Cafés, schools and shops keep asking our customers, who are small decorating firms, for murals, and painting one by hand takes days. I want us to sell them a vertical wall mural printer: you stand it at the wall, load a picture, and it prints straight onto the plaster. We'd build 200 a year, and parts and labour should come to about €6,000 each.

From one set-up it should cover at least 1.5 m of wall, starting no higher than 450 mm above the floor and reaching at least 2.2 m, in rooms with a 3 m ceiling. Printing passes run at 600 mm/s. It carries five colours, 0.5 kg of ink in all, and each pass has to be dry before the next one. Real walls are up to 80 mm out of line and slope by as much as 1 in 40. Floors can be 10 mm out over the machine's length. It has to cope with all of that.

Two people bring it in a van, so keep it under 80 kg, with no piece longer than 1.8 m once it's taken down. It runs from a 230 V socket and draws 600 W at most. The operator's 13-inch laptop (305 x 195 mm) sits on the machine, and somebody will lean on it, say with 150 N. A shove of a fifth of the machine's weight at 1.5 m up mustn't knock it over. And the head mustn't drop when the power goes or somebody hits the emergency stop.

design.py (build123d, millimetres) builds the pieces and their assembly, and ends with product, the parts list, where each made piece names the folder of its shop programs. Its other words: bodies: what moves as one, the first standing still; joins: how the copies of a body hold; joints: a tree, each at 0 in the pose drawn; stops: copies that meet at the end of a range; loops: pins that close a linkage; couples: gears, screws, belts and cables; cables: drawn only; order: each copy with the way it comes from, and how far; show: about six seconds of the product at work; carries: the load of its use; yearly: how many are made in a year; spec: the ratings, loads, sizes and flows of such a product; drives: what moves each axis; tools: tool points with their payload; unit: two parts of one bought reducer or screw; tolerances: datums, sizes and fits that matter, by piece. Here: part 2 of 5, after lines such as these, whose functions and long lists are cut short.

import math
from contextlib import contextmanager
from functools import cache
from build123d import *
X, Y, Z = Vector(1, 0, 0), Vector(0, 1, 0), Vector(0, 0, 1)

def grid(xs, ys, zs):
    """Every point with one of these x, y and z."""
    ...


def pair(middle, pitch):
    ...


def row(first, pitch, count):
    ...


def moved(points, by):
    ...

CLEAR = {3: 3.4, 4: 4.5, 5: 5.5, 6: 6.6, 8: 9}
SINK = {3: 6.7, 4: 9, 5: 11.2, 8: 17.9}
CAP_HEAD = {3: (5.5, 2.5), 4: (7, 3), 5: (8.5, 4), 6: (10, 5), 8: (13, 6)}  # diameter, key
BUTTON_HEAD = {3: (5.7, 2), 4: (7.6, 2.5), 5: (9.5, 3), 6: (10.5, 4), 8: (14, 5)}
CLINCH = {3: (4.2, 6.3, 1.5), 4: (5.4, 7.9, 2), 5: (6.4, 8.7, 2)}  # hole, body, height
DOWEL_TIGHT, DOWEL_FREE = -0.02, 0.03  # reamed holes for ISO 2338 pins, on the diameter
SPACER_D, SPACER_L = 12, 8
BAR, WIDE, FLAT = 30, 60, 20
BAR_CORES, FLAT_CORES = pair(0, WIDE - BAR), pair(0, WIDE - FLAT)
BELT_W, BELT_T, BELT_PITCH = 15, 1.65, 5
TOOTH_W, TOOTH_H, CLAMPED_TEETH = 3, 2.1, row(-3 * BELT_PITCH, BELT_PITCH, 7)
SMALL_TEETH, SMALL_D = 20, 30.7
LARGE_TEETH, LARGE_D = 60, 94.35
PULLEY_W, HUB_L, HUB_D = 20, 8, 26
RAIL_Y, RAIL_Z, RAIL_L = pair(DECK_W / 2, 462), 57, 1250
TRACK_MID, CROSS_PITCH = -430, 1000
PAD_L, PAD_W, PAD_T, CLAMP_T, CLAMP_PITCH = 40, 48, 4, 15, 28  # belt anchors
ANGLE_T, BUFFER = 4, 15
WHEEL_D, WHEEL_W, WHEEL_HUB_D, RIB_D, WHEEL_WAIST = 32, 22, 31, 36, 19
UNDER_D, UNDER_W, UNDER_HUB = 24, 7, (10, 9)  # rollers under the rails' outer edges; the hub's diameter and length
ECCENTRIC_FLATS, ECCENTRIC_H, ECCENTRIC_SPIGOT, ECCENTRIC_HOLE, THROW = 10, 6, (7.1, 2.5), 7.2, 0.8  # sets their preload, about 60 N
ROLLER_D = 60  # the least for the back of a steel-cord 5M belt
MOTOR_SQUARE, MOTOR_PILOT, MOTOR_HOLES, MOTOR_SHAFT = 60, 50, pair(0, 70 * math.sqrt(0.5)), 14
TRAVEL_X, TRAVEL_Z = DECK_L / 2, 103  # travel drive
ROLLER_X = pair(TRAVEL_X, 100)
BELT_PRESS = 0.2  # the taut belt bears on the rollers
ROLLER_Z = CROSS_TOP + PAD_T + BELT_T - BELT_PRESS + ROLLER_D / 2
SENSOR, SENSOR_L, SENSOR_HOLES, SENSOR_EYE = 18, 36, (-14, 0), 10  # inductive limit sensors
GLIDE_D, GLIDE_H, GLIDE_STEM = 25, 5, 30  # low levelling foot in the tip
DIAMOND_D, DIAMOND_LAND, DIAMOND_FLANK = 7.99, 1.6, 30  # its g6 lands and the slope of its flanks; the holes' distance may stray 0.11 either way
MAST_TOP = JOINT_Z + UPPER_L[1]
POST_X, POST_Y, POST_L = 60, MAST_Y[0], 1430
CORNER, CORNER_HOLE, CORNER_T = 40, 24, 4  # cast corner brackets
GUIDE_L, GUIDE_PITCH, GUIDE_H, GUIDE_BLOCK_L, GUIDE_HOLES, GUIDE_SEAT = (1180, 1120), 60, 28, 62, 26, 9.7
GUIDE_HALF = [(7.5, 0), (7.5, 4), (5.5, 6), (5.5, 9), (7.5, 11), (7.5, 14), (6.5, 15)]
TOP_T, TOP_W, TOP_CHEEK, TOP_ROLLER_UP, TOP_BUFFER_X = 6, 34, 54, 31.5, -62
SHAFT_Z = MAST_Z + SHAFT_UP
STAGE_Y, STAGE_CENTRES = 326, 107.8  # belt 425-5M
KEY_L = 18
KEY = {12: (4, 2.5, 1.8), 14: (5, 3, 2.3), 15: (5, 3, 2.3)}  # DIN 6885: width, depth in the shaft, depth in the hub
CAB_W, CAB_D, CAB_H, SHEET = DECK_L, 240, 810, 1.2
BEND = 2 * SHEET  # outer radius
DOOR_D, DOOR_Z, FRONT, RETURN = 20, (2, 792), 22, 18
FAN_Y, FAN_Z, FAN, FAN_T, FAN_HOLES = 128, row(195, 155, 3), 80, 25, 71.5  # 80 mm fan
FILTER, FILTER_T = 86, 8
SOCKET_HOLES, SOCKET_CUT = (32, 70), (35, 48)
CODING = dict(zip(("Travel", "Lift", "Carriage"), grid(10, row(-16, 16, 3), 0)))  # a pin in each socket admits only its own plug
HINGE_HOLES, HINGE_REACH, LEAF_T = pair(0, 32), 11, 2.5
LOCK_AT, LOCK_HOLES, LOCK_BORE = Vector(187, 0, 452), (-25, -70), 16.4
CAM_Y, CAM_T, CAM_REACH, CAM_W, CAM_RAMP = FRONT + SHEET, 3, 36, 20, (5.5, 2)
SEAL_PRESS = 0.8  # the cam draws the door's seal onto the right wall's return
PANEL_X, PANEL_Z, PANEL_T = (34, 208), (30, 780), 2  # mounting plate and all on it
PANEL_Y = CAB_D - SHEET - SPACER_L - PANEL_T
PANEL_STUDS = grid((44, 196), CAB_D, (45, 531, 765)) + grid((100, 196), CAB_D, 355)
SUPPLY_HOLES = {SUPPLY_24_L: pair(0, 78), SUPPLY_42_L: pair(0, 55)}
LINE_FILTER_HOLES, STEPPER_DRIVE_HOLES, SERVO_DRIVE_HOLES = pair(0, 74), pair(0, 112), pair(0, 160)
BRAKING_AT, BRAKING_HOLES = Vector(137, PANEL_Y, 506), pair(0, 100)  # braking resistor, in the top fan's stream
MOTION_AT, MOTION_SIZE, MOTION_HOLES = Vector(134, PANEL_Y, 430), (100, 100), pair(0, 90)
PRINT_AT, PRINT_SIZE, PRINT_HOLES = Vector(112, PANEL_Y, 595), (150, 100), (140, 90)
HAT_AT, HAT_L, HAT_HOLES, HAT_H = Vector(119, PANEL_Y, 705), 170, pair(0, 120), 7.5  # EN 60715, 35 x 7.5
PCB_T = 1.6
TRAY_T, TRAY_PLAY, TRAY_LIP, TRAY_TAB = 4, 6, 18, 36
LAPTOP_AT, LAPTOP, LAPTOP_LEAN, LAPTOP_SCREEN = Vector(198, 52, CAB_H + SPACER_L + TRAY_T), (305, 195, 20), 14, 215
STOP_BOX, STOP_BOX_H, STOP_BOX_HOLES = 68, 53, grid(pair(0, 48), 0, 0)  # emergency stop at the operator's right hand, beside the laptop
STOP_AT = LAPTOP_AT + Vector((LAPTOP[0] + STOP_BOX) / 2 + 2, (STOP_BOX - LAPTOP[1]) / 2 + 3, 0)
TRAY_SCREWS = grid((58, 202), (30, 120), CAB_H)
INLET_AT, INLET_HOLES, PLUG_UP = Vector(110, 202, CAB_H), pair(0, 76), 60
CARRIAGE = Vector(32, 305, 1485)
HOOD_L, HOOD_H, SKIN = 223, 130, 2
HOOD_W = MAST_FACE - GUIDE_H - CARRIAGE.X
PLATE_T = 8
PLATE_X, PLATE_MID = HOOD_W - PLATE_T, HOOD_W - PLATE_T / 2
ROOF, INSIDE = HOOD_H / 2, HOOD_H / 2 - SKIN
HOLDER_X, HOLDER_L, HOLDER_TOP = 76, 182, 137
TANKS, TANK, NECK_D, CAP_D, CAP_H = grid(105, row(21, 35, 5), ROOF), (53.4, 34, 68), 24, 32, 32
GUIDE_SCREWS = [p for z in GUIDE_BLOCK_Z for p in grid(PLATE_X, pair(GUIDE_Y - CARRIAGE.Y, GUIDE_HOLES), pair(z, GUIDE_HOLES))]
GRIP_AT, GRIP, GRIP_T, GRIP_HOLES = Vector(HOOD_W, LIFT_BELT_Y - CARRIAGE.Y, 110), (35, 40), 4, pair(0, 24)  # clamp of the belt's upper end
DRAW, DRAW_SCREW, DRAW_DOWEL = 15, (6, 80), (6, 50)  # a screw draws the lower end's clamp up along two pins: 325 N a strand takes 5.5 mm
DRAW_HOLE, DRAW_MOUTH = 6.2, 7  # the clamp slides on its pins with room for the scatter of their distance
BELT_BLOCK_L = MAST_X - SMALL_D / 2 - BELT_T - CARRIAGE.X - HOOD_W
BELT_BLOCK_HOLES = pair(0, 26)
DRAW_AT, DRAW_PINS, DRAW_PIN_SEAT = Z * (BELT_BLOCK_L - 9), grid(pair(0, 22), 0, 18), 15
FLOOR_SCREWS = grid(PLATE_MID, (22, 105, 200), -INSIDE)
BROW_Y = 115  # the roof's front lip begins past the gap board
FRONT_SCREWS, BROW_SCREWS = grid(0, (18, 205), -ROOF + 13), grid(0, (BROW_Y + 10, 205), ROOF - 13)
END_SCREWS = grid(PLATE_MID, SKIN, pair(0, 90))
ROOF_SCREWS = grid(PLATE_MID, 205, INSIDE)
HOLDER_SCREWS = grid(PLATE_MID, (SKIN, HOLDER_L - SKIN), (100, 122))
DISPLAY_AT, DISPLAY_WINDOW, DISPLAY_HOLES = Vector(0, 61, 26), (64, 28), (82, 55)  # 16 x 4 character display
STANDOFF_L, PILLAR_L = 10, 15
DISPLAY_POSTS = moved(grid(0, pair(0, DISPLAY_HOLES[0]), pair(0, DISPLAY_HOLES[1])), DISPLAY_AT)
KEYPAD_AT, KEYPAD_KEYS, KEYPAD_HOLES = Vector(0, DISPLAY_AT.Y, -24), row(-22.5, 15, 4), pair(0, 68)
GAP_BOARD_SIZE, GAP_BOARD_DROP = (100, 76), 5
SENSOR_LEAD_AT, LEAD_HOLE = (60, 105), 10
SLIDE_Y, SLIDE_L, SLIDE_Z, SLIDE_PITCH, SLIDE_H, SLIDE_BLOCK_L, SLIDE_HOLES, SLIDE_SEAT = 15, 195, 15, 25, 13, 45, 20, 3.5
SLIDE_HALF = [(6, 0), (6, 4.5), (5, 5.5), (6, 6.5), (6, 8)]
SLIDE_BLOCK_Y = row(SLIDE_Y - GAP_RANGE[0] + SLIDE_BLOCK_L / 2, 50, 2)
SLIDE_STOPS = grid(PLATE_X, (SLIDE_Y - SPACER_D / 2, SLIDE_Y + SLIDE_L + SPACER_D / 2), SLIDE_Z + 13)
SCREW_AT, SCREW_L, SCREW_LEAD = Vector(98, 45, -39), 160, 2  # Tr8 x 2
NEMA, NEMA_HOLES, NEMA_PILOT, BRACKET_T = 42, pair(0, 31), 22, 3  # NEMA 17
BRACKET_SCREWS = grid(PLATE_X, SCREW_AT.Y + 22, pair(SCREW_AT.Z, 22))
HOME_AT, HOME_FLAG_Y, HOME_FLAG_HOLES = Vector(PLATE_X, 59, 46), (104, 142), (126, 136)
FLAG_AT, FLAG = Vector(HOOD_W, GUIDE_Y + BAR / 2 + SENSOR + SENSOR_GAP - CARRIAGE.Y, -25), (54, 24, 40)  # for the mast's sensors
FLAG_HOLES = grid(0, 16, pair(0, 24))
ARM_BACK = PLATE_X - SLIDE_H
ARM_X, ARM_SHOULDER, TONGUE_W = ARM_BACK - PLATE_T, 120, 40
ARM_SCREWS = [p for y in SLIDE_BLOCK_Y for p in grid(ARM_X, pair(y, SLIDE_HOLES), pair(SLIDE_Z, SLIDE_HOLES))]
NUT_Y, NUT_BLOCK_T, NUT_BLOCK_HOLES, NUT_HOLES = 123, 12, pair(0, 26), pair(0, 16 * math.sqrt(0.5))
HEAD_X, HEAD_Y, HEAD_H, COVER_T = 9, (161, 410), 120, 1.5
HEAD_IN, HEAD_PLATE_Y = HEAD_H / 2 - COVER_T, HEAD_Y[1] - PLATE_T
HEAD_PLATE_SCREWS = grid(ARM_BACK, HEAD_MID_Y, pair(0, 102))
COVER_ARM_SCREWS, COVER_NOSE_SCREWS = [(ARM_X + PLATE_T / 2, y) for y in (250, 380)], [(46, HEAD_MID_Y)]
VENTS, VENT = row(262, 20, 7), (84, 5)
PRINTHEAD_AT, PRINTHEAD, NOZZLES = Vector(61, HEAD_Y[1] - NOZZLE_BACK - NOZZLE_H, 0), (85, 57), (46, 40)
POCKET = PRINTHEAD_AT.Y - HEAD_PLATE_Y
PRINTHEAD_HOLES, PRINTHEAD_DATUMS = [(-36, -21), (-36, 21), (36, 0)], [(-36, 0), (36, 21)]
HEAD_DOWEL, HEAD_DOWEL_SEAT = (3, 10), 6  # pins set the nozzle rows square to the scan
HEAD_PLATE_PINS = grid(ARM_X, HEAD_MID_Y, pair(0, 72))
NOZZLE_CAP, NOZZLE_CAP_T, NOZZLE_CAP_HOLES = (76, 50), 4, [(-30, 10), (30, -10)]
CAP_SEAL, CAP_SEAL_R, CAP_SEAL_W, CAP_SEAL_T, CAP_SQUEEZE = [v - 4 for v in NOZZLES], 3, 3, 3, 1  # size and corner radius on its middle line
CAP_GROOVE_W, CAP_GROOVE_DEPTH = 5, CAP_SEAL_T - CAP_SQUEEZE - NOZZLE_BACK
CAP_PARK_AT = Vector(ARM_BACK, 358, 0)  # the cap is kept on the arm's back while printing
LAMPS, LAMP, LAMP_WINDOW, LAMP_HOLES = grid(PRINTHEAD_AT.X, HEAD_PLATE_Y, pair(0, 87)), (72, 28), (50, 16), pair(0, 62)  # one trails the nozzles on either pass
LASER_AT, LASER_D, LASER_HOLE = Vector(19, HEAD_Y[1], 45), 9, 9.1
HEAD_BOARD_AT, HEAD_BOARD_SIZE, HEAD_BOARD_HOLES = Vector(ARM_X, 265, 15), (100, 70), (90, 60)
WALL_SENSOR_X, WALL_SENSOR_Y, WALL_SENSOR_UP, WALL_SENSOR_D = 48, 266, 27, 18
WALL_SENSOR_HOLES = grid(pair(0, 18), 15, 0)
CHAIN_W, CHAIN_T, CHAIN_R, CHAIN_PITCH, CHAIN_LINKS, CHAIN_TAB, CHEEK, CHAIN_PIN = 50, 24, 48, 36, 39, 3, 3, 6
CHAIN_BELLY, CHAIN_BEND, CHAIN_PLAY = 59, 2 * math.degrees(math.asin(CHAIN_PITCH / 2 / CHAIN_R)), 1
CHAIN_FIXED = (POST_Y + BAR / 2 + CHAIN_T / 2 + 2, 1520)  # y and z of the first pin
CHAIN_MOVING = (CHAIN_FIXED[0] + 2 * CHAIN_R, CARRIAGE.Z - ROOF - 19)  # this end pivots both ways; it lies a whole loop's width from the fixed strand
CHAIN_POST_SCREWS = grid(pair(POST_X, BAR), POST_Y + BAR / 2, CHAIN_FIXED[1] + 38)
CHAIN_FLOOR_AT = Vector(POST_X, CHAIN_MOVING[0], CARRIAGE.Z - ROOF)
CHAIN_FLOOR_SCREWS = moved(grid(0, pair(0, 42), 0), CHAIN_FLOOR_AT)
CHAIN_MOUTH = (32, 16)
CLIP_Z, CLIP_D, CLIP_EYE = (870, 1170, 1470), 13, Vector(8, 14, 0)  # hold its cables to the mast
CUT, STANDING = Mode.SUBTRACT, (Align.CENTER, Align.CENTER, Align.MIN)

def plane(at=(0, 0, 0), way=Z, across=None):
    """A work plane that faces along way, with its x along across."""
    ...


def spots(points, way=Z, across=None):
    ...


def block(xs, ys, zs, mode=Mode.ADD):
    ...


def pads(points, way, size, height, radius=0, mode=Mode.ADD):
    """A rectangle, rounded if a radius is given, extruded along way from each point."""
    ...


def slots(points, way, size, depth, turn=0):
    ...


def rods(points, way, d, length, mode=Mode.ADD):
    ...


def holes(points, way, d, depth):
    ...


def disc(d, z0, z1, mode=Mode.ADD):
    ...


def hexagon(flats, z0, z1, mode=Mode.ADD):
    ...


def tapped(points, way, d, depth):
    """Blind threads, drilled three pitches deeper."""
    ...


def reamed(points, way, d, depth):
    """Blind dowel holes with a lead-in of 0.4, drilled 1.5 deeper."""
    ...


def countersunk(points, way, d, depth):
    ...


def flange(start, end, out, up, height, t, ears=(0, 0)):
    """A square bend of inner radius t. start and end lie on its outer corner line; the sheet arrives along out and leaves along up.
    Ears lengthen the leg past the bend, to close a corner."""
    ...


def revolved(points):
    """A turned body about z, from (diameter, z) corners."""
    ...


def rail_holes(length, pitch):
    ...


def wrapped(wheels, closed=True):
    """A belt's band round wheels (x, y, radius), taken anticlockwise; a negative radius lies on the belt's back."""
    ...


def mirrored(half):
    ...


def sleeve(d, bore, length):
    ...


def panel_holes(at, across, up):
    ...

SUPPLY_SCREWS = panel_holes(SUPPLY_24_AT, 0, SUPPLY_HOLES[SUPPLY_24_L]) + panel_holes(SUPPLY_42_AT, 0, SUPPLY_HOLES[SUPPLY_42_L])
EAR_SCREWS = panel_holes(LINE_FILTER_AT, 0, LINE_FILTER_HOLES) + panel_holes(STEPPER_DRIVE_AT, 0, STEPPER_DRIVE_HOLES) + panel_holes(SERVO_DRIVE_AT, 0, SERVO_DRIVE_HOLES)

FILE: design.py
BOARD_SCREWS = panel_holes(MOTION_AT, MOTION_HOLES, MOTION_HOLES) + panel_holes(PRINT_AT, pair(0, PRINT_HOLES[0]), pair(0, PRINT_HOLES[1]))
HAT_SCREWS = panel_holes(HAT_AT, HAT_HOLES, 0)
BRAKING_SCREWS = panel_holes(BRAKING_AT, BRAKING_HOLES, 0)


@cache
def make_mounting_plate():
    with BuildPart() as piece:
        block(PANEL_X, (PANEL_Y, PANEL_Y + PANEL_T), PANEL_Z)
        fillet(piece.edges().filter_by(Axis.Y), 5)
        holes(moved(PANEL_STUDS, Y * (PANEL_Y - CAB_D)), Y, CLEAR[6], PANEL_T)
        holes(SUPPLY_SCREWS, Y, CLEAR[3], PANEL_T)
        holes(EAR_SCREWS + BRAKING_SCREWS + HAT_SCREWS, Y, CLINCH[4][0], PANEL_T)
        holes(BOARD_SCREWS, Y, CLINCH[3][0], PANEL_T)
    return piece.part


TRAY_AT = LAPTOP_AT - Z * TRAY_T


@cache
def make_laptop_tray():
    """Open at both sides for the laptop's ports; a wing at the right carries the stop button."""
    (side, lip), knee, stop = (v / 2 + TRAY_PLAY for v in LAPTOP[:2]), 2 * TRAY_T, STOP_AT - LAPTOP_AT
    left, right, wing, near = knee - side, side - knee, stop.X + STOP_BOX / 2, knee - lip
    with BuildPart() as piece:
        block((left, right), (near, -near), (0, TRAY_T))
        block((right, wing), (near, stop.Y + STOP_BOX / 2), (0, TRAY_T))
        fillet(piece.edges().filter_by(Axis.Z).group_by(Axis.Y)[1], 6)
        flange(*grid((left, wing), -lip, 0), -Y, Z, TRAY_LIP, TRAY_T)
        flange(*grid((left, right), lip, 0), Y, Z, TRAY_LIP, TRAY_T)
        flange(*grid(-side, (near, near + TRAY_TAB), 0), -X, Z, TRAY_LIP, TRAY_T)
        holes(moved(TRAY_SCREWS, Z * SPACER_L - TRAY_AT), Z, CLEAR[5], TRAY_T)
        holes(moved(STOP_BOX_HOLES, stop), Z, CLEAR[4], TRAY_T)
        holes([stop], Z, 20, TRAY_T)
    return piece.part


def bare_board(size, places):
    with BuildPart() as piece:
        with BuildSketch():
            Rectangle(*size)
        extrude(amount=PCB_T)
        holes(places, Z, 3.2, PCB_T)
    return piece.part


MOTION_BOARD_HOLES = grid(MOTION_HOLES, MOTION_HOLES, 0)
GAP_BOARD_HOLES = grid(pair(0, DISPLAY_HOLES[0]), pair(GAP_BOARD_DROP, DISPLAY_HOLES[1]), 0)


@cache
def make_motion_board():
    return bare_board(MOTION_SIZE, MOTION_BOARD_HOLES)


@cache
def make_gap_board():
    return bare_board(GAP_BOARD_SIZE, GAP_BOARD_HOLES)


# ---------------------------------------------------------------- carriage

SLIDE_SCREWS = grid(PLATE_X, [SLIDE_Y + y for y in rail_holes(SLIDE_L, SLIDE_PITCH)], SLIDE_Z)
BELT_BLOCK_SCREWS = moved(grid(-PLATE_T, 0, BELT_BLOCK_HOLES), GRIP_AT)


@cache
def make_carriage_plate():
    step, top = HOLDER_L - SKIN, HOLDER_TOP - SKIN
    with BuildPart() as piece:
        with BuildSketch(Plane.YZ.offset(PLATE_X)) as outline:
            Polygon((SKIN, -INSIDE), (HOOD_L, -INSIDE), (HOOD_L, INSIDE), (step, INSIDE), (step, top), (SKIN, top), align=None)
            fillet(outline.vertices().group_by(Axis.Y)[-1], 3)
        extrude(amount=PLATE_T)
        countersunk(GUIDE_SCREWS, X, 4, PLATE_T)
        countersunk(BELT_BLOCK_SCREWS, X, 5, PLATE_T)
        holes(SLIDE_SCREWS + moved(grid(0, SENSOR_HOLES, 0), HOME_AT), X, 3, PLATE_T)
        holes(moved(FLAG_HOLES, FLAG_AT), -X, 3, PLATE_T)
        holes(BRACKET_SCREWS, X, 4, PLATE_T)
        holes(SLIDE_STOPS, X, 5, PLATE_T)
        tapped(FLOOR_SCREWS, Z, 3, 8)
        tapped(END_SCREWS + HOLDER_SCREWS[:2], Y, 3, 8)
        tapped(HOLDER_SCREWS[2:], -Y, 3, 8)
        tapped(ROOF_SCREWS, -Z, 3, 8)
    return piece.part


GRIP_SCREWS = grid(GRIP_HOLES, GRIP_HOLES, 0)
BLOCK_END = Y * (GRIP[1] / 2)


def grip_seat():
    """y points up the mast, z to the belt."""
    Box(*GRIP, BELT_BLOCK_L, align=STANDING)
    tapped(moved(GRIP_SCREWS, Z * BELT_BLOCK_L), -Z, 3, 9)


@cache
def make_belt_block():
    with BuildPart() as piece:
        grip_seat()
        tapped(grid(0, BELT_BLOCK_HOLES, 0), Z, 5, 14)
        holes([DRAW_AT - BLOCK_END], Y, CLEAR[DRAW_SCREW[0]], GRIP[1])
        reamed(moved(DRAW_PINS, -BLOCK_END), Y, DRAW_DOWEL[0] + DOWEL_TIGHT, DRAW_PIN_SEAT + 1)
    return piece.part


@cache
def make_tension_block():
    with BuildPart() as piece:
        grip_seat()
        holes([DRAW_AT + BLOCK_END], -Y, DRAW_SCREW[0], GRIP[1])
        with Locations(*spots(moved(DRAW_PINS, BLOCK_END), Y)):
            CounterSinkHole(DRAW_HOLE / 2, DRAW_MOUTH / 2, counter_sink_angle=90)
    return piece.part


@cache
def make_belt_grip():
    """Takes seven teeth at one end of the lift belt."""
    with BuildPart() as piece:
        with BuildSketch():
            RectangleRounded(*GRIP, 2)
        extrude(amount=GRIP_T)
        slots(grid(0, CLAMPED_TEETH, 0), Z, (BELT_W + TOOTH_W, TOOTH_W), TOOTH_H)
        countersunk(moved(GRIP_SCREWS, Z * GRIP_T), -Z, 3, GRIP_T)
    return piece.part


@cache
def make_gap_motor_bracket():
    """From the middle of the motor's face."""
    seat = PLATE_X - SCREW_AT.X
    with BuildPart() as piece:
        block((-NEMA / 2 - 1, seat - 2 * BRACKET_T), (0, BRACKET_T), pair(0, NEMA + 2))
        flange(*grid(seat, 0, pair(0, NEMA + 2)), X, Y, 31, BRACKET_T)
        holes([Y * 0], Y, NEMA_PILOT + 1, BRACKET_T)  # wide, so that the screw finds its nut
        holes(grid(NEMA_HOLES, 0, NEMA_HOLES), Y, CLEAR[4], BRACKET_T)
        holes(moved(BRACKET_SCREWS, -SCREW_AT), -X, CLEAR[4], BRACKET_T)
    return piece.part


@cache
def make_lift_flag():
    reach, foot, high = FLAG
    with BuildPart() as piece:
        block((2 * SKIN, reach), (0, SKIN), pair(0, high))
        flange(*grid(0, 0, pair(0, high)), -X, Y, foot, SKIN)
        holes(FLAG_HOLES, X, CLEAR[3], SKIN)
    return piece.part


KEYPAD_POSTS = moved(grid(0, KEYPAD_HOLES, 0), KEYPAD_AT)


@cache
def make_carriage_front():
    """Comes off with display, keys and gap board, while the tanks stay."""
    with BuildPart() as piece:
        pads([Y * (HOOD_L / 2)], X, (HOOD_L, HOOD_H), SKIN, 2 * SKIN)
        pads([DISPLAY_AT], X, DISPLAY_WINDOW, SKIN, 1, CUT)
        holes(DISPLAY_POSTS + KEYPAD_POSTS, X, CLINCH[3][0], SKIN)
        holes(moved(grid(0, KEYPAD_KEYS, 0), KEYPAD_AT), X, 8, SKIN)
        holes(FRONT_SCREWS + BROW_SCREWS, X, CLEAR[3], SKIN)
    return piece.part


@cache
def make_carriage_hood():
    """Roof and room-side end of the housing."""
    knee, notch = 2 * SKIN, PLATE_X - 0.5
    with BuildPart() as piece:
        block((SKIN, HOOD_W), (knee, HOOD_L), (INSIDE, ROOF))
        block((notch, HOOD_W), (0, HOLDER_L), (INSIDE, ROOF), CUT)  # the plate rises through the roof
        block((0, SKIN + knee), (BROW_Y - knee, HOOD_L), (INSIDE, ROOF), CUT)
        block((0, 2 * knee), (BROW_Y - knee, BROW_Y), (INSIDE, ROOF), CUT)  # bend relief
        flange(*grid(SKIN, (BROW_Y, HOOD_L), ROOF), -X, -Z, 20, SKIN)
        flange(*grid((SKIN, notch), 0, ROOF), -Y, -Z, HOOD_H, SKIN, (0, HOOD_W - notch))
        holes(BROW_SCREWS, X, CLINCH[3][0], knee)
        holes(END_SCREWS, -Y, CLEAR[3], SKIN)
        holes(ROOF_SCREWS, Z, CLEAR[3], SKIN)
        holes(TANKS + grid(*SENSOR_LEAD_AT, ROOF), -Z, LEAD_HOLE, SKIN)
    return piece.part


@cache
def make_carriage_floor():
    length = (2 * SKIN + 0.3, HOOD_L)
    with BuildPart() as piece:
        block((3 * SKIN, HOOD_W), length, (-ROOF, -INSIDE))
        flange(*grid(SKIN, length, -ROOF), -X, Z, 20, SKIN)
        holes(FRONT_SCREWS, X, CLINCH[3][0], 2 * SKIN)
        holes(FLOOR_SCREWS, -Z, CLEAR[3], SKIN)
        holes(moved(CHAIN_FLOOR_SCREWS, -CARRIAGE), Z, CLINCH[4][0], SKIN)
        slots([CHAIN_FLOOR_AT - CARRIAGE], Z, CHAIN_MOUTH, SKIN)
        holes(grid(*SENSOR_LEAD_AT, -ROOF), Z, LEAD_HOLE, SKIN)
    return piece.part


@cache
def make_tank_holder():
    knee, ear, high = 2 * SKIN, SKIN - 0.3, HOLDER_TOP - ROOF - 0.3
    with BuildPart() as piece:
        block((HOLDER_X + knee, HOOD_W), (knee, HOLDER_L - knee), (HOLDER_TOP - SKIN, HOLDER_TOP))
        flange(*grid(HOLDER_X, (knee, HOLDER_L - knee), HOLDER_TOP), -X, -Z, high, SKIN, (ear, ear))
        for y, out in ((0, -Y), (HOLDER_L, Y)):
            flange(*grid((HOLDER_X + knee, HOOD_W), y, HOLDER_TOP), out, -Z, high, SKIN, (ear, 0))
        holes(moved(TANKS, Z * (HOLDER_TOP - ROOF)), -Z, NECK_D + 0.6, SKIN)
        holes(HOLDER_SCREWS[:2], -Y, CLEAR[3], SKIN)
        holes(HOLDER_SCREWS[2:], Y, CLEAR[3], SKIN)
    return piece.part


# ---------------------------------------------------------------- head

NUT_AT = Vector(SCREW_AT.X, NUT_Y, SCREW_AT.Z)
NUT_BLOCK_SCREWS = grid(ARM_BACK, NUT_Y + NUT_BLOCK_T / 2, [SCREW_AT.Z + z for z in NUT_BLOCK_HOLES])
HEAD_BOARD_SCREWS = moved(grid(0, pair(0, HEAD_BOARD_HOLES[0]), pair(0, HEAD_BOARD_HOLES[1])), HEAD_BOARD_AT)
HOME_FLAG_SCREWS = grid(ARM_X, HOME_FLAG_HOLES, HOME_AT.Z)
CAP_PARK_SCREWS = [CAP_PARK_AT + Vector(0, u, v) for u, v in NOZZLE_CAP_HOLES]
NOZZLE_WINDOW = [v + 1 for v in NOZZLES]


@cache
def make_home_flag():
    with BuildPart() as piece:
        block((ARM_X - SKIN, ARM_X), HOME_FLAG_Y, pair(HOME_AT.Z, SENSOR))
        fillet(piece.edges().filter_by(Axis.X), 2)
        holes(HOME_FLAG_SCREWS, -X, CLEAR[3], SKIN)
    return piece.part


def cover_holes(places, side):
    return [Vector(x, y, side * HEAD_IN) for x, y in places]


def wall_sensor_at(side):
    return Vector(WALL_SENSOR_X, WALL_SENSOR_Y, side * HEAD_H / 2)


@cache
def make_head_arm():
    tail, (low, high) = SLIDE_BLOCK_Y[0] - SLIDE_BLOCK_L / 2, pair(SLIDE_Z, TONGUE_W)
    with BuildPart() as piece:
        with BuildSketch(Plane.YZ.offset(ARM_X)) as outline:
            Polygon((tail, low), (ARM_SHOULDER, low), (ARM_SHOULDER, -HEAD_IN), (HEAD_Y[1], -HEAD_IN), (HEAD_Y[1], HEAD_IN),
                    (ARM_SHOULDER, HEAD_IN), (ARM_SHOULDER, high), (tail, high), align=None)
            fillet(outline.vertices().filter_by_position(Axis.X, tail, ARM_SHOULDER), 4)
        extrude(amount=PLATE_T)
        holes(ARM_SCREWS, X, CLEAR[3], PLATE_T)
        countersunk(NUT_BLOCK_SCREWS, -X, 4, PLATE_T)
        holes(HEAD_PLATE_SCREWS, -X, CLEAR[4], PLATE_T)
        reamed(HEAD_PLATE_PINS, X, HEAD_DOWEL[0] + DOWEL_FREE, PLATE_T)
        holes(HEAD_BOARD_SCREWS + HOME_FLAG_SCREWS, X, 3, PLATE_T)
        pads([CAP_PARK_AT], -X, NOZZLE_WINDOW, PLATE_T, 2, CUT)  # the parked cap's seal lies free in it
        holes(CAP_PARK_SCREWS, -X, 3, PLATE_T)
        for side in (1, -1):
            tapped(cover_holes(COVER_ARM_SCREWS, side), Z * -side, 3, 8)
    return piece.part


@cache
def make_nut_block():
    """From the middle of the face that takes the nut's flange."""
    seat = ARM_X - SCREW_AT.X
    with BuildPart() as piece:
        block(pair(0, 2 * seat), (0, NUT_BLOCK_T), pair(0, 36))
        holes([Y * 0], Y, 10.4, NUT_BLOCK_T)
        holes(grid(NUT_HOLES, 0, NUT_HOLES), Y, 3, NUT_BLOCK_T)
        tapped(grid(seat, NUT_BLOCK_T / 2, NUT_BLOCK_HOLES), -X, 4, 10)
    return piece.part


POCKET_SIZE, POCKET_R = (PRINTHEAD[0] + 1, PRINTHEAD[1] + 1), 6
PRINTHEAD_SCREWS, PRINTHEAD_PINS, NOZZLE_CAP_SCREWS = ([PRINTHEAD_AT + Vector(u, 0, -v) for u, v in places] for places in (PRINTHEAD_HOLES, PRINTHEAD_DATUMS, NOZZLE_CAP_HOLES))
LAMP_SCREWS = [p for at in LAMPS for p in moved(grid(LAMP_HOLES, PLATE_T, 0), at)]

@cache
def make_head_plate():
    with BuildPart() as piece:
        block((HEAD_X + COVER_T, ARM_X), (HEAD_PLATE_Y, HEAD_Y[1]), (-HEAD_IN, HEAD_IN))
        fillet(piece.edges().filter_by(Axis.Y).group_by(Axis.X)[0], 3)
        pads([PRINTHEAD_AT], -Y, POCKET_SIZE, POCKET, POCKET_R, CUT)
        pads([PRINTHEAD_AT], Y, NOZZLE_WINDOW, PLATE_T, 2, CUT)
        pads(LAMPS, Y, [v + 1 for v in LAMP_WINDOW], PLATE_T, 2, CUT)
        holes(PRINTHEAD_SCREWS + NOZZLE_CAP_SCREWS, Y, 3, PLATE_T)
        reamed(PRINTHEAD_PINS, Y, HEAD_DOWEL[0] + DOWEL_TIGHT, PLATE_T)
        reamed(HEAD_PLATE_PINS, -X, HEAD_DOWEL[0] + DOWEL_TIGHT, HEAD_DOWEL_SEAT + 1)
        countersunk(LAMP_SCREWS, -Y, 3, PLATE_T)
        holes([LASER_AT], -Y, LASER_HOLE, PLATE_T)
        tapped(moved(HEAD_PLATE_SCREWS, X * -PLATE_T), -X, 4, 10)
        for side in (1, -1):
            tapped(cover_holes(COVER_NOSE_SCREWS, side), Z * -side, 3, 8)
    return piece.part


def seal_band(width, height, mode=Mode.ADD):
    """A band along the cap seal's middle line."""
    with BuildSketch() as band:
        RectangleRounded(*(v + width for v in CAP_SEAL), CAP_SEAL_R + width / 2)
        RectangleRounded(*(v - width for v in CAP_SEAL), CAP_SEAL_R - width / 2, mode=CUT)
    extrude(band.sketch, height, mode=mode)


@cache
def make_nozzle_cap():
    """Screwed over the nozzles between jobs; a syringe on its port draws ink through tubes, dampers and head"""
    with BuildPart() as piece:
        pads([Z * 0], Z, NOZZLE_CAP, NOZZLE_CAP_T, 5)
        holes([(u, v, 0) for u, v in NOZZLE_CAP_HOLES], Z, CLEAR[3], NOZZLE_CAP_T)
        holes([Z * 0], Z, 5, NOZZLE_CAP_T)
        seal_band(CAP_GROOVE_W, CAP_GROOVE_DEPTH, CUT)
    return piece.part


@cache
def make_cap_seal():
    """Soft closed-cell EPDM sponge, squeezed by a third on the rim of the nozzle face."""
    with BuildPart() as piece:
        seal_band(CAP_SEAL_W, CAP_SEAL_T)
    return piece.part


@cache
def make_head_cover():
    with BuildPart() as piece:
        block((HEAD_X, HEAD_X + COVER_T), HEAD_Y, pair(0, HEAD_H - 4 * COVER_T))
        for side in (1, -1):
            flange(*grid(HEAD_X, HEAD_Y, side * HEAD_H / 2), Z * side, X, ARM_BACK - HEAD_X, COVER_T)
            holes(cover_holes(COVER_ARM_SCREWS + COVER_NOSE_SCREWS, side), Z * side, CLEAR[3], COVER_T)
            holes(moved(WALL_SENSOR_HOLES, wall_sensor_at(side)), Z * -side, CLINCH[3][0], COVER_T)
        slots(grid(HEAD_X, VENTS, 0), X, VENT, COVER_T, 90)
        pads(grid(ARM_BACK, HEAD_Y[0], HEAD_IN), Z, (56, 100), COVER_T, 5, CUT)  # clears the tanks' spouts
    return piece.part


@cache
def make_sensor_bracket():
    width = pair(0, 32)
    with BuildPart() as piece:
        block(width, (2 * SKIN, 22), (0, SKIN))
        flange(*grid(width, 0, 0), -Y, Z, WALL_SENSOR_UP + 15, SKIN)
        fillet(piece.edges().filter_by(Axis.Y).group_by(Axis.Z)[-1], 8)
        holes(WALL_SENSOR_HOLES, Z, CLEAR[3], SKIN)
        holes([Z * WALL_SENSOR_UP], Y, WALL_SENSOR_D + 0.4, SKIN)
    return piece.part


# ---------------------------------------------------------------- standard parts


@cache
def make_cap_screw(d, length):
    head, key = CAP_HEAD[d]
    with BuildPart() as piece:
        revolved([(0, -length), (d, -length), (d, 0), (head, 0), (head, 0.9 * d), (0.9 * head, d), (0, d)])
        hexagon(key, 0.45 * d, d, CUT)
    return piece.part


@cache
def make_button_screw(d, length):
    head, key = BUTTON_HEAD[d]
    with BuildPart() as piece:
        revolved([(0, -length), (d, -length), (d, 0), (head, 0), (head, 0.08 * d), (0.9 * head, 0.22 * d), (0.7 * head, 0.42 * d), (0.48 * head, 0.55 * d), (0, 0.55 * d)])
        hexagon(key, 0.15 * d, d, CUT)
    return piece.part


@cache
def make_sunk_screw(d, length):
    with BuildPart() as piece:
        revolved([(0, -length), (d, -length), (d, (d - SINK[d]) / 2), (SINK[d], 0), (0, 0)])
        hexagon(BUTTON_HEAD[d][1], -0.4 * d, 0, CUT)
    return piece.part


@cache
def make_set_screw(d, length):
    with BuildPart() as piece:
        revolved([(0, -length), (0.76 * d, -length), (d, 0.12 * d - length), (d, 0), (0, 0)])
        hexagon(d / 2, -0.5 * d, 0, CUT)
    return piece.part


@cache
def make_nut(d, flats, height):
    with BuildPart() as piece:
        hexagon(flats, 0, height)
        Hole(d / 2)
    return piece.part


@cache
def make_lock_nut(d, flats, steel, height):
    with BuildPart() as piece:
        hexagon(flats, 0, steel)
        disc(flats - 1, steel, height)
        Hole(d / 2)
    return piece.part


@cache
def make_clinch_nut(d):
    shank, body, height = CLINCH[d]
    with BuildPart() as piece:
        revolved([(d, -0.9), (shank, -0.9), (shank, 0), (body, 0), (body, height), (d, height)])
    return piece.part


@cache
def make_stud():
    with BuildPart() as piece:
        disc(5, 0, 20)
    return piece.part


@cache
def make_dowel(d, length):
    with BuildPart() as piece:
        disc(d, 0, length)
        chamfer(piece.edges().filter_by(GeomType.CIRCLE), 0.1 * d)
    return piece.part


@cache
def make_diamond_pin(d, length):
    """Its upper half bears only on two lands, toward +y and -y."""
    slope = math.tan(math.radians(DIAMOND_FLANK))
    reach = (math.sqrt(DIAMOND_D ** 2 - DIAMOND_LAND ** 2) + DIAMOND_LAND / slope) / 2
    with BuildSketch() as diamond:
        Polygon((reach * slope, 0), (0, reach), (-reach * slope, 0), (0, -reach), align=None)
        Circle(DIAMOND_D / 2, mode=Mode.INTERSECT)
    with BuildPart() as piece:
        add(make_dowel(d, length))
        with BuildSketch(Plane.XY.offset(length / 2)):
            Circle(d)
            add(diamond.sketch, mode=CUT)
        extrude(amount=length / 2, mode=CUT)
    return piece.part


@cache
def make_ring(d, bore, length):
    return sleeve(d, bore, length)


@cache
def make_ring_terminal():
    with BuildPart() as piece:
        disc(10, 0, 1)
        block((0, 14), pair(0, 4), (0, 1))
        rods(grid(11, 0, 2.5), X, 5, 9)
        disc(5.3, 0, 1, CUT)
    return piece.part


@cache
def make_pillar():
    with BuildPart() as piece:
        hexagon(5, 0, PILLAR_L)
        disc(3, -6, 0)
        disc(3, PILLAR_L - 7, PILLAR_L, CUT)
    return piece.part


SLOT_NUT = {BAR: (13, 13, 4.5, 7.8), FLAT: (10, 10, 3.3, 5.8)}  # by series: length, width, thickness, neck


@cache
def make_slot_nut(d, series=BAR):
    """z = 0 bears under the slot's lips; x runs along the slot."""
    length, width, thick, neck = SLOT_NUT[series]
    with BuildPart() as piece:
        block(pair(0, length), pair(0, width), (-thick, 0))
        if series == FLAT:
            chamfer(piece.edges().filter_by(Axis.X).group_by(Axis.Z)[0], 1.8)
        block(pair(0, length), pair(0, neck), (0, 1.2))
        Hole(d / 2)
    return piece.part


@cache
def make_inner_ring(bearing):
    return sleeve(bearing[1], bearing[0], bearing[3])


@cache
def make_outer_ring(bearing):
    return sleeve(bearing[2], bearing[1] + 0.1, bearing[3])


@cache
def make_key(shaft):
    with BuildPart() as piece:
        with BuildSketch():
            SlotOverall(KEY_L, KEY[shaft][0])
        extrude(amount=KEY[shaft][0])
    return piece.part


FOOT_STEM = (12, RAIL_Z + 4)


@cache
def make_levelling_foot():
    with BuildPart() as piece:
        revolved([(0, 0), (40, 0), (40, 5), (16, FOOT_STEM[0]), (8, FOOT_STEM[0]), (8, FOOT_STEM[1]), (0, FOOT_STEM[1])])
    return piece.part


@cache
def make_levelling_glide():
    """Turned down to the floor with a key from above, once the track is level."""
    top = GLIDE_H + GLIDE_STEM
    with BuildPart() as piece:
        revolved([(0, 0), (GLIDE_D, 0), (GLIDE_D, GLIDE_H), (8, GLIDE_H), (8, top), (0, top)])
        hexagon(4, top - 4, top, CUT)
    return piece.part


@cache
def make_buffer():
    with BuildPart() as piece:
        revolved([(0, -8), (4, -8), (4, 0), (BUFFER, 0), (BUFFER, BUFFER), (0, BUFFER)])
    return piece.part


@cache
def make_grommet():
    with BuildPart() as piece:
        revolved([(5, -1.5), (LEAD_HOLE, -1.5), (11.2, 0), (LEAD_HOLE, 0), (LEAD_HOLE, SKIN), (13, SKIN), (13, SKIN + 1.5), (5, SKIN + 1.5)])
    return piece.part


@cache
def make_cable_clip():
    """A P-clip; its tab lies on x = 0."""
    eye = [CLIP_EYE - Z * 6]
    with BuildPart() as piece:
        block((0, 3), (-6, CLIP_EYE.Y), pair(0, 12))
        rods(eye, Z, 2 * CLIP_EYE.X, 12)
        holes(eye, Z, CLIP_D, 12)
        holes([X * 0], X, CLEAR[5], 3)
    return piece.part


@cache
def make_gland():
    with BuildPart() as piece:
        revolved([(0, -8), (12, -8), (12, 5.5), (16.7, 5.5), (16.7, 16), (12, 22), (0, 22)])
        hexagon(15, 0, 3.5)
        Hole(3)
    return piece.part


@cache
def make_corner_bracket():
    with BuildPart() as piece:
        with BuildSketch(Plane.XZ):
            Polygon((0, 0), (CORNER, 0), (CORNER, CORNER_T), (CORNER_T, CORNER), (0, CORNER), align=None)
        extrude(amount=14, both=True)
        block((CORNER_T, CORNER), pair(0, 22), (CORNER_T, CORNER), CUT)
        holes([X * CORNER_HOLE], Z, CLEAR[5], CORNER_T)
        holes([Z * CORNER_HOLE], X, CLEAR[5], CORNER_T)
    return piece.part


# ---------------------------------------------------------------- drives and guides

SET_SCREW_Z = (PULLEY_W + HUB_L) / 2


def toothed_rim(teeth, d):
    with BuildSketch() as outline:
        Circle(d / 2)
        with PolarLocations(d / 2 - 0.6, teeth):
            Circle(1.6, mode=CUT)
    extrude(outline.sketch, PULLEY_W / 2, both=True)
    rods(grid(0, 0, (-PULLEY_W / 2, PULLEY_W / 2 - 1.5)), Z, round(d + 5), 1.5)


@cache
def make_pulley(teeth, d, bore):
    """Keyway toward +y, set screw toward +x, hub toward +z."""
    with BuildPart() as piece:
        toothed_rim(teeth, d)
        disc(HUB_D, PULLEY_W / 2, PULLEY_W / 2 + HUB_L)
        Hole(bore / 2)
        block(pair(0, KEY[bore][0]), (0, bore / 2 + KEY[bore][2]), (-PULLEY_W, PULLEY_W), CUT)
        holes([Z * SET_SCREW_Z], X, 4, HUB_D)
    return piece.part


def race(d, width, play=0):
    return mirrored([(d + play, width / 2), (d + play, 1.5 + play / 2), (d + 3 + play, 1.5 + play / 2)])


@cache
def make_hub(bore, d, width):
    with BuildPart() as piece:
        revolved(race(d, width) + [(bore, -width / 2), (bore, width / 2)])
    return piece.part


@cache
def make_idler_pulley():
    with BuildPart() as room:
        revolved(race(SPACER_D, WHEEL_W, 0.06) + [(0, -WHEEL_W / 2), (0, WHEEL_W / 2)])
    with BuildPart() as piece:
        toothed_rim(SMALL_TEETH, SMALL_D)
        add(room.part, mode=CUT)
    return piece.part


@cache
def make_under_roller():
    with BuildPart() as piece:
        revolved(mirrored([(UNDER_D - 0.6, UNDER_W / 2), (UNDER_D, UNDER_W / 2 - 0.3)]) + race(UNDER_HUB[0], UNDER_W, 0.06)[::-1])
    return piece.part


@cache
def make_eccentric():
    """Its bore lies toward +x, in the middle of its setting range."""
    with BuildPart() as piece:
        hexagon(ECCENTRIC_FLATS, 0, ECCENTRIC_H)
        disc(ECCENTRIC_SPIGOT[0], -ECCENTRIC_SPIGOT[1], 0)
        holes(grid(THROW, 0, ECCENTRIC_H), -Z, 5.05, 2 * ECCENTRIC_H)
    return piece.part


def belt(wheels, closed=True):
    with BuildPart() as piece:
        extrude(wrapped(wheels, closed), BELT_W / 2, dir=Z, both=True)
    return piece.part


@cache
def make_floor_belt():
    # One open belt, drawn as its whole run on the track and the bight that travels with the trolley
    with BuildPart() as piece:
        Box(2 * CROSS_PITCH + PAD_L, BELT_W, BELT_T, align=STANDING)
        pads(grid([end + x for end in pair(0, 2 * CROSS_PITCH) for x in CLAMPED_TEETH], 0, 0), -Z, (TOOTH_W - 0.1, BELT_W), TOOTH_H - 0.1)
    return piece.part


@cache
def make_floor_belt_bight():
    """From the drive pulley's centre: under one roller, over the pulley and under the other."""
    r, low, out = ROLLER_D / 2, ROLLER_Z - TRAVEL_Z, ROLLER_X[1] - TRAVEL_X
    with BuildPart() as piece:
        add(belt([(2 * out, low, -r), (out, low, -r), (0, 0, SMALL_D / 2), (-out, low, -r), (-2 * out, low, -r)], closed=False))
        split(bisect_by=plane(Y * (low - r + BELT_PRESS + 0.05), Y))
    return piece.part


@cache
def make_lift_belt():
    return belt([(0, 0, SMALL_D / 2), (0, MAST_TOP + TOP_ROLLER_UP - SHAFT_Z, SMALL_D / 2)])


@cache
def make_motor_belt():
    return belt([(0, 0, LARGE_D / 2), (STAGE_CENTRES, 0, SMALL_D / 2)])


@cache
def make_motor_shaft(length):
    """The keyed 14 mm shaft of servo and gearbox."""
    with BuildPart() as piece:
        revolved([(0, -25), (MOTOR_SHAFT, -25), (MOTOR_SHAFT, length - 0.5), (MOTOR_SHAFT - 1, length), (0, length)])
        width, sunk, _ = KEY[MOTOR_SHAFT]
        pads(grid(0, MOTOR_SHAFT / 2 - sunk, length - 12), Y, (width, 20), width, 2.4)
    return piece.part


TRAVEL_MOTOR_L, SERVO_PLUGS = 165, (-92, -125)


@cache
def make_travel_motor():
    """Planetary gearbox, 57 mm stepper and encoder cap."""
    with BuildPart() as piece:
        pads(grid(0, 0, (0, -50)), -Z, (MOTOR_SQUARE, MOTOR_SQUARE), 14, 4)
        disc(MOTOR_PILOT - 0.03, 0, 3)
        disc(MOTOR_SQUARE - 1, -50, -14)
        pads([Z * -64], -Z, (57, 57), 76, 8)
        pads([Z * -140], -Z, (52, 52), TRAVEL_MOTOR_L - 145, 10)
        disc(14, -TRAVEL_MOTOR_L, -150)
        holes(grid(MOTOR_HOLES, MOTOR_HOLES, 0), -Z, 5, 12)
        disc(MOTOR_SHAFT + 0.06, -25.05, 3, CUT)
    return piece.part


@cache
def make_lift_motor():
    """Flange, stator, brake and encoder, with two plugs toward +y."""
    with BuildPart() as piece:
        pads([Z * 0], -Z, (MOTOR_SQUARE, MOTOR_SQUARE), 112, 4)
        pads(grid(pair(0, 55), pair(0, 55), -8), -Z, (17, 17), 110, 5, CUT)
        disc(MOTOR_PILOT - 0.03, 0, 3)
        disc(56, -138, -112)
        pads(grid(0, 26, SERVO_PLUGS), Y, (20, 18), 16, 2)
        holes(grid(MOTOR_HOLES, MOTOR_HOLES, 0), -Z, CLEAR[5], 8)
        disc(MOTOR_SHAFT + 0.06, -25.05, 3, CUT)
    return piece.part


@cache
def make_gap_motor():
    with BuildPart() as piece:
        block(pair(0, NEMA), pair(0, NEMA), (-38, 0))
        chamfer(piece.edges().filter_by(Axis.Z), 4)
        disc(NEMA_PILOT, 0, 2)
        block((-NEMA / 2 - 6, -NEMA / 2), pair(0, 16), (-36, -26))
        holes(grid(NEMA_HOLES, NEMA_HOLES, 0), -Z, 3, 5)
        disc(8.06, -30.05, 2, CUT)
    return piece.part


@cache
def make_gap_screw():
    with BuildPart() as piece:
        revolved([(0, -30), (8, -30), (8, SCREW_L - 1), (6, SCREW_L), (0, SCREW_L)])
    return piece.part


NUT_FLANGE = 3.5


@cache
def make_gap_nut():
    with BuildPart() as piece:
        revolved([(8.06, -NUT_FLANGE), (22, -NUT_FLANGE), (22, 0), (10.2, 0), (10.2, 11.5), (8.06, 11.5)])
        holes(grid(NUT_HOLES, NUT_HOLES, 0), -Z, CLEAR[3], NUT_FLANGE)
    return piece.part


def guide_section(half, play=0):
    with BuildSketch(Plane.YZ) as section:
        Polygon(*half, *((-u, v) for u, v in half[::-1]), align=None)
        if play:
            offset(amount=play, kind=Kind.INTERSECTION)
    return section.sketch


def guide_rail(half, length, pitch, d, seat):
    with BuildPart() as piece:
        extrude(guide_section(half), length, dir=X)
        holes(grid(rail_holes(length, pitch), 0, 0), Z, d + 0.5, seat)
        holes(grid(rail_holes(length, pitch), 0, seat), Z, CAP_HEAD[d][0] + 0.5, 10)
    return piece.part


def guide_block(half, length, width, under, height, pitch, d, depth):
    with BuildPart() as piece:
        block(pair(0, 0.68 * length), pair(0, width), (under, height))
        block(pair(0, length), pair(0, width - 0.6), (under, height - 0.8))  # return caps and wipers
        extrude(guide_section(half, 0.03), length, dir=X, both=True, mode=CUT)
        holes(grid(pair(0, pitch), pair(0, pitch), height), -Z, d, depth)
    return piece.part


@cache
def make_guide_rail(length):
    return guide_rail(GUIDE_HALF, length, GUIDE_PITCH, 4, GUIDE_SEAT)


@cache
def make_guide_block():
    return guide_block(GUIDE_HALF, GUIDE_BLOCK_L, 34, 4.3, GUIDE_H, GUIDE_HOLES, 4, 5)


@cache
def make_slide_rail():
    return guide_rail(SLIDE_HALF, SLIDE_L, SLIDE_PITCH, 3, SLIDE_SEAT)


@cache
def make_slide_block():
    return guide_block(SLIDE_HALF, SLIDE_BLOCK_L, 27, 3, SLIDE_H, SLIDE_HOLES, 3, 4)


def cheeks(inner, centre, reach):
    """Both side plates at one pin of the cable chain: inner ones carry the pin, outer ones its hole."""
    for side in (Z, -Z):
        at = X * centre + side * (CHAIN_W / 2 - (CHEEK + 0.1) * inner)
        rods([at], -side, CHAIN_T, CHEEK)
        pads([at + X * (reach / 2)], -side, (abs(reach), CHAIN_T), CHEEK)
        rods([at], side, CHAIN_PIN, CHEEK) if inner else holes([at], -side, CHAIN_PIN + 0.1, CHEEK)


@cache
def make_chain_link():
    middle = CHAIN_PITCH / 2
    with BuildPart() as piece:
        block(pair(middle, 10), pair(0, CHAIN_T), pair(0, CHAIN_W))
        block(pair(middle, 10), pair(0, CHAIN_T - 5), pair(0, CHAIN_W - 4 * CHEEK - 0.2), CUT)
        cheeks(False, 0, middle)
        cheeks(True, CHAIN_PITCH, -middle)
    return piece.part


@cache
def make_chain_fixed_end():
    """x points down the post, y away from it."""
    post, up = POST_Y + BAR / 2 - CHAIN_FIXED[0], CHAIN_POST_SCREWS[0].Z - CHAIN_FIXED[1]
    with BuildPart() as piece:
        block((-up - 10, -16), (post, post + CHAIN_TAB), pair(0, CHAIN_W))
        cheeks(True, 0, -28)
        holes(grid(-up, post, BAR_CORES), Y, CLEAR[5], CHAIN_TAB)
    return piece.part


@cache
def make_chain_moving_end():
    """x points up to the carriage's floor."""
    floor = CHAIN_FLOOR_AT.Z - CHAIN_MOVING[1]
    with BuildPart() as piece:
        pads([X * floor], -X, (56, CHAIN_W), CHAIN_TAB, 4)
        cheeks(False, 0, floor)
        slots([X * floor], -X, CHAIN_MOUTH, CHAIN_TAB, 90)
        holes(grid(floor, [p.Y - CHAIN_MOVING[0] for p in CHAIN_FLOOR_SCREWS], 0), -X, CLEAR[4], CHAIN_TAB)
    return piece.part


@cache
def chain_pins(lift=0):
    """The pins as y + iz, with the carriage so far above its drawn place: down the post, round the loop, and up in a long bow."""
    start, end = complex(*CHAIN_FIXED), complex(*CHAIN_MOVING) + 1j * lift
    turn = lambda angle: complex(math.cos(angle), math.sin(angle))

    def halve(too_far, low, high):
        for _ in range(30):
            low, high = (low, (low + high) / 2) if too_far((low + high) / 2) else ((low + high) / 2, high)
        return low

    slack = CHAIN_LINKS * CHAIN_PITCH - math.pi * CHAIN_R - (start - end).imag
    belly = CHAIN_R + (CHAIN_BELLY - CHAIN_R) * min(1, slack / (slack - lift))

    def hung(drop):
        centre = start + belly - 1j * drop
        chord = end - centre - belly
        bow, loop = abs(chord) ** 2 / -chord.real / 2, drop + math.pi * belly
        line = lambda s: start - 1j * s if s < drop else centre - belly * turn((s - drop) / belly) if s < loop else centre + belly + bow * (turn((s - loop) / bow) - 1)
        run = [0]
        for _ in range(CHAIN_LINKS):
            run.append(halve(lambda s: abs(line(s) - line(run[-1])) > CHAIN_PITCH, run[-1], run[-1] + 2 * CHAIN_PITCH))
        return [line(s) for s in run]

    guess = (CHAIN_LINKS * CHAIN_PITCH - math.pi * belly + (start - end).imag) / 2
    return hung(halve(lambda drop: hung(drop)[-1].imag < end.imag, guess - 20, guess + 20))


def chain_angles(lift):
    """How far each link is turned against the one before it."""
    pins = chain_pins(lift)
    ways = [-1j] + [b - a for a, b in zip(pins, pins[1:])]
    return [math.degrees(math.atan2((b / a).imag, (b / a).real)) for a, b in zip(ways, ways[1:])]


# ---------------------------------------------------------------- cabinet fittings

SENSOR_SEAT = 11


@cache
def make_limit_sensor():
    with BuildPart() as piece:
        pads([Z * 0], Z, (SENSOR_L, SENSOR), SENSOR, 1.5)
        holes(grid(SENSOR_HOLES, 0, 0), Z, CLEAR[3], SENSOR)
        holes(grid(SENSOR_HOLES, 0, SENSOR_SEAT), Z, 6.2, SENSOR)
    return piece.part


def hinge_leaf(side):
    """About the pin; the leaf lies on x = 4."""
    block((4 - LEAF_T, 4), (side * 4.3, side * 17), pair(0, 50))
    holes(grid(4, side * HINGE_REACH, HINGE_HOLES), -X, CLEAR[3], LEAF_T)


@cache
def make_hinge_frame_leaf():
    with BuildPart() as piece:
        hinge_leaf(1)
        for knuckle in ((-25, -10), (10, 25)):
            block((4 - LEAF_T, 4), (0, 5), knuckle)
            disc(7.8, *knuckle)
        disc(4, -10, 10)
    return piece.part


@cache
def make_hinge_door_leaf():
    knuckle = pair(0, 19.9)
    with BuildPart() as piece:
        hinge_leaf(-1)
        block((4 - LEAF_T, 4), (-5, 0), knuckle)
        disc(7.8, *knuckle)
        disc(4.06, *knuckle, CUT)
    return piece.part


@cache
def make_lock_housing():
    """z points into the cabinet, y down."""
    with BuildPart() as piece:
        pads([Y * 35], -Z, (22, 100), 6, 6)
        disc(LOCK_BORE - 0.4, 0, CAM_Y - 0.1)
        Hole(6.03)
        holes(grid(0, [-z for z in LOCK_HOLES], 0), -Z, 4, 5.5)
    return piece.part


@cache
def make_lock_handle():
    with BuildPart() as piece:
        pads(grid(0, 34, -6.05), -Z, (14, 86), 5, 5)
        disc(12, -6.05, CAM_Y)
        pads([Z * CAM_Y], Z, (8, 8), CAM_T - 0.2)
        disc(5, CAM_Y - 10, CAM_Y + CAM_T, CUT)
    return piece.part


@cache
def make_door_seal():
    """Pushed over the door's edge on the lock side."""
    length = (DOOR_Z[0] + BEND, DOOR_Z[1] - BEND)
    with BuildPart() as piece:
        block((CAB_W - 7, CAB_W + 1.5), (DOOR_D - 8, FRONT + SEAL_PRESS), length)
        block((CAB_W - SHEET, CAB_W), (0, DOOR_D), length, CUT)
    return piece.part


FAN_CORNERS = grid(pair(0, FAN_HOLES), pair(0, FAN_HOLES), 0)


@cache
def make_fan():
    with BuildPart() as piece:
        pads([Z * 0], Z, (FAN, FAN), FAN_T, 4)
        Hole(FAN / 2 - 2)
        disc(32, 2, FAN_T)
        for size in ((FAN - 2, 4), (4, FAN - 2)):
            pads([Z * FAN_T], -Z, size, 2)
        with PolarLocations(25, 7), Locations(Location((0, 0, 12), (35, 0, 0))):
            Box(22, 18, 1.2)
        holes(FAN_CORNERS, Z, CLEAR[4], FAN_T)
    return piece.part


FILTER_SEAT = 3


@cache
def make_fan_filter():
    with BuildPart() as piece:
        pads([Z * 0], Z, (FILTER, FILTER), FILTER_T, 4)
        disc(FAN - 4, 0, FILTER_T - 2, CUT)
        pads(grid(row(-20, 20, 3), row(-30, 6, 11), 0), Z, (18, 3), FILTER_T, mode=CUT)
        holes(FAN_CORNERS, Z, CLEAR[4], FILTER_T)
        holes(moved(FAN_CORNERS, Z * FILTER_SEAT), Z, 8.4, FILTER_T)
    return piece.part


BUTTON_L = 36


@cache
def make_start_button():
    with BuildPart() as piece:
        revolved([(0, -BUTTON_L), (20, -BUTTON_L), (20, -14), (22, -14), (22, 0), (28, 0), (28, 6), (22, 8), (22, 11), (0, 12)])
    return piece.part


@cache
def make_stop_button():
    with BuildPart() as piece:
        revolved([(0, -14), (22, -14), (22, 0), (29, 0), (29, 9), (20, 9), (20, 18), (40, 18), (40, 25), (30, 30), (0, 32)])
    return piece.part


STOP_GLAND_L = 22


@cache
def make_stop_box():
    """Its cable gland points down through the tray."""
    with BuildPart() as piece:
        pads([Z * 0], Z, (STOP_BOX, STOP_BOX), STOP_BOX_H, 6)
        fillet(piece.edges().group_by(Axis.Z)[-1], 3)
        disc(16, -STOP_GLAND_L, 0)
        holes([Z * STOP_BOX_H], -Z, 22, 14)
        holes(grid(pair(0, 52), pair(0, 52), STOP_BOX_H), -Z, 7, 4)  # wells of the lid's screws
        holes(STOP_BOX_HOLES, Z, 4, 8)
    return piece.part


SOCKET_FLANGE, SOCKET_H, SOCKET_BACK, PLUG_L, PLUG_GLANDS = 4, 24, 14, 62, pair(0, 28)


@cache
def make_panel_socket(use):
    with BuildPart() as piece:
        pads([Z * 0], Z, (43, 80), SOCKET_FLANGE, 4)
        pads([Z * 0], Z, (41, 58), SOCKET_H, 4)
        pads([Z * 0], -Z, [v - 2 for v in SOCKET_CUT], SOCKET_BACK, 2)
        pads([Z * SOCKET_H], -Z, (30, 46), 12, 2, CUT)
        rods([CODING[use]], Z, 4, SOCKET_H - 1)
        for side in (1, -1):  # spring latches
            block((side * 20, side * 22.8), pair(0, 14), (6, 10))
            block((side * 22, side * 22.8), pair(0, 14), (10, SOCKET_H + 24))
            rods(grid(side * 22.1, -6, SOCKET_H + 21), Y, 2, 12)
        holes(grid(pair(0, SOCKET_HOLES[0]), pair(0, SOCKET_HOLES[1]), 0), Z, CLEAR[4], SOCKET_FLANGE)
    return piece.part


@cache
def make_cable_plug(use):
    with BuildPart() as piece:
        pads([Z * 0], Z, (43, 60), PLUG_L - 18, 5)
        fillet(piece.edges().group_by(Axis.Z)[-1], 3)
        pads([Z * 0], -Z, (30, 46), 11, 2)
        holes([CODING[use]], -Z, 4.4, 11)
        rods(grid(0, PLUG_GLANDS, PLUG_L - 18), Z, 20, 18)
        holes(grid(pair(0, 44), -8, 21), Y, 2.3, 16)  # notches for the latches
    return piece.part


SUPPLY_H, FILTER_H, STEPPER_DRIVE_H, SERVO_DRIVE_H, BRAKING_H, EAR_T, MODULE_H = 30, 30, 76, 130, 20, 3, 48


@cache
def make_supply(length):
    """Enclosed power supply, with its terminals at -y."""
    with BuildPart() as piece:
        Box(97, length, SUPPLY_H, align=STANDING)
        block(pair(0, 97), (-length / 2, 14 - length / 2), (8, SUPPLY_H), CUT)
        block(pair(0, 68), (1 - length / 2, 13 - length / 2), (8, SUPPLY_H - 8))
        pads(grid(row(-36, 9, 9), 7, SUPPLY_H), -Z, (4, length - 34), 1, mode=CUT)
        holes(grid(0, SUPPLY_HOLES[length], 0), Z, 3, 4)
    return piece.part


def eared(width, places, height):
    with BuildPart() as piece:
        pads([Z * 0], Z, (width, 2 * places[1] + 10), EAR_T, 3)
        pads([Z * 0], Z, (width, 2 * places[1] - 14), height, 1.5)
        holes(grid(0, places, 0), Z, CLEAR[4], EAR_T)
    return piece.part


@cache
def make_line_filter():
    return eared(40, LINE_FILTER_HOLES, FILTER_H)


STEPPER_DRIVE_PLUGS, SERVO_DRIVE_PLUGS = row(-30, 30, 3), row(-56, 28, 5)


@cache
def make_stepper_drive():
    with BuildPart() as piece:
        add(eared(34, STEPPER_DRIVE_HOLES, STEPPER_DRIVE_H - 10))
        pads(grid(0, STEPPER_DRIVE_PLUGS, STEPPER_DRIVE_H), -Z, (12, 26), 10)
    return piece.part


@cache
def make_servo_drive():
    with BuildPart() as piece:
        add(eared(40, SERVO_DRIVE_HOLES, SERVO_DRIVE_H - 10))
        pads(grid(0, SERVO_DRIVE_PLUGS, SERVO_DRIVE_H), -Z, (14, 24), 10)
        pads(grid(-20, 0, row(20, 12, 8)), X, (150, 6), 8, mode=CUT)  # heat sink
    return piece.part


@cache
def make_braking_resistor():
    """Takes what the lift motor feeds back on each downward pass."""
    return eared(40, BRAKING_HOLES, BRAKING_H)


PLUG_H = 9  # height of the sockets on a board
PRINT_PLUGS = {"supply": (-45, -40), "link": (0, -40), "head": (45, -40), "usb": (-45, 40), "encoder": (-66, -20)}
HEAD_PLUGS = {"supply": (-42, 3), "data": (-42, -12), "ribbon 1": (42, 3), "ribbon 2": (42, -12)}


def bought_board(size, places, plugs):
    with BuildPart() as piece:
        add(bare_board(size, grid(pair(0, places[0]), pair(0, places[1]), 0)))
        pads([(x, y, PCB_T) for x, y in plugs.values()], Z, (12, 14), PLUG_H)
        pads([Z * PCB_T], Z, (24, 24), 6)
        rods(grid(pair(0, 46), pair(0, 14), PCB_T), Z, 8, PLUG_H)
    return piece.part


@cache
def make_print_board():
    return bought_board(PRINT_SIZE, PRINT_HOLES, PRINT_PLUGS)


@cache
def make_head_board():
    return bought_board(HEAD_BOARD_SIZE, HEAD_BOARD_HOLES, HEAD_PLUGS)


@cache
def make_hat_rail():
    with BuildPart() as piece:
        block(pair(0, HAT_L), pair(0, 27), (0, HAT_H))
        block(pair(0, HAT_L), pair(0, 35), (HAT_H - 1, HAT_H))
        block(pair(0, HAT_L), pair(0, 25), (1, HAT_H), CUT)
        holes(grid(HAT_HOLES, 0, 0), Z, CLEAR[4], 1)
    return piece.part


def hat_module(length, width=36):
    """A body in 18 mm modules, clipped over the top-hat rail."""
    block(pair(0, width), pair(0, length), (3, MODULE_H))
    block(pair(0, width), pair(0, 35), (HAT_H - 1, HAT_H), CUT)
    block(pair(0, width), pair(0, 32), (0, HAT_H), CUT)


@cache
def make_breaker():
    with BuildPart() as piece:
        hat_module(82)
        pads([Z * MODULE_H], Z, (36, 45), 22)
        pads(grid(0, 6, MODULE_H + 22), Z, (32, 8), 9, 2)
    return piece.part

@cache
def make_terminals():
    with BuildPart() as piece:
        hat_module(72)
        pads(grid(row(-12, 6, 5), 0, MODULE_H), -Z, (0.6, 72), 25, mode=CUT)
    return piece.part


@cache
def make_contactor():
    with BuildPart() as piece:
        hat_module(84)
        pads([Z * MODULE_H], Z, (36, 45), 18)
    return piece.part


@cache
def make_laptop_supply():
    with BuildPart() as piece:
        hat_module(90, 54)
        pads([Z * MODULE_H], Z, (54, 45), 12)
    return piece.part


INLET = (56, 54, 84)


@cache
def make_mains_inlet():
    with BuildPart() as piece:
        pads([Z * 0], Z, INLET[:2], INLET[2], 6)
        fillet(piece.edges().group_by(Axis.Z)[-1], 4)
        pads([Z * 0], Z, (2 * INLET_HOLES[1] + 14, 24), EAR_T, 5)
        disc(19, -6, 0)
        holes(grid(-INLET[0] / 2, 0, PLUG_UP), X, 30, 20)
        holes(grid(INLET_HOLES, 0, 0), Z, CLEAR[4], EAR_T)
    return piece.part


MAINS_PLUG_L = 52


@cache
def make_mains_plug():
    with BuildPart() as piece:
        revolved([(0, -19), (30, -19), (30, 0), (42, 0), (42, 22), (34, 36), (16, 42), (12, MAINS_PLUG_L), (0, MAINS_PLUG_L)])
    return piece.part


PORT_Y, PORT_Z, LAPTOP_PLUG_L = 55, 11.5, 25
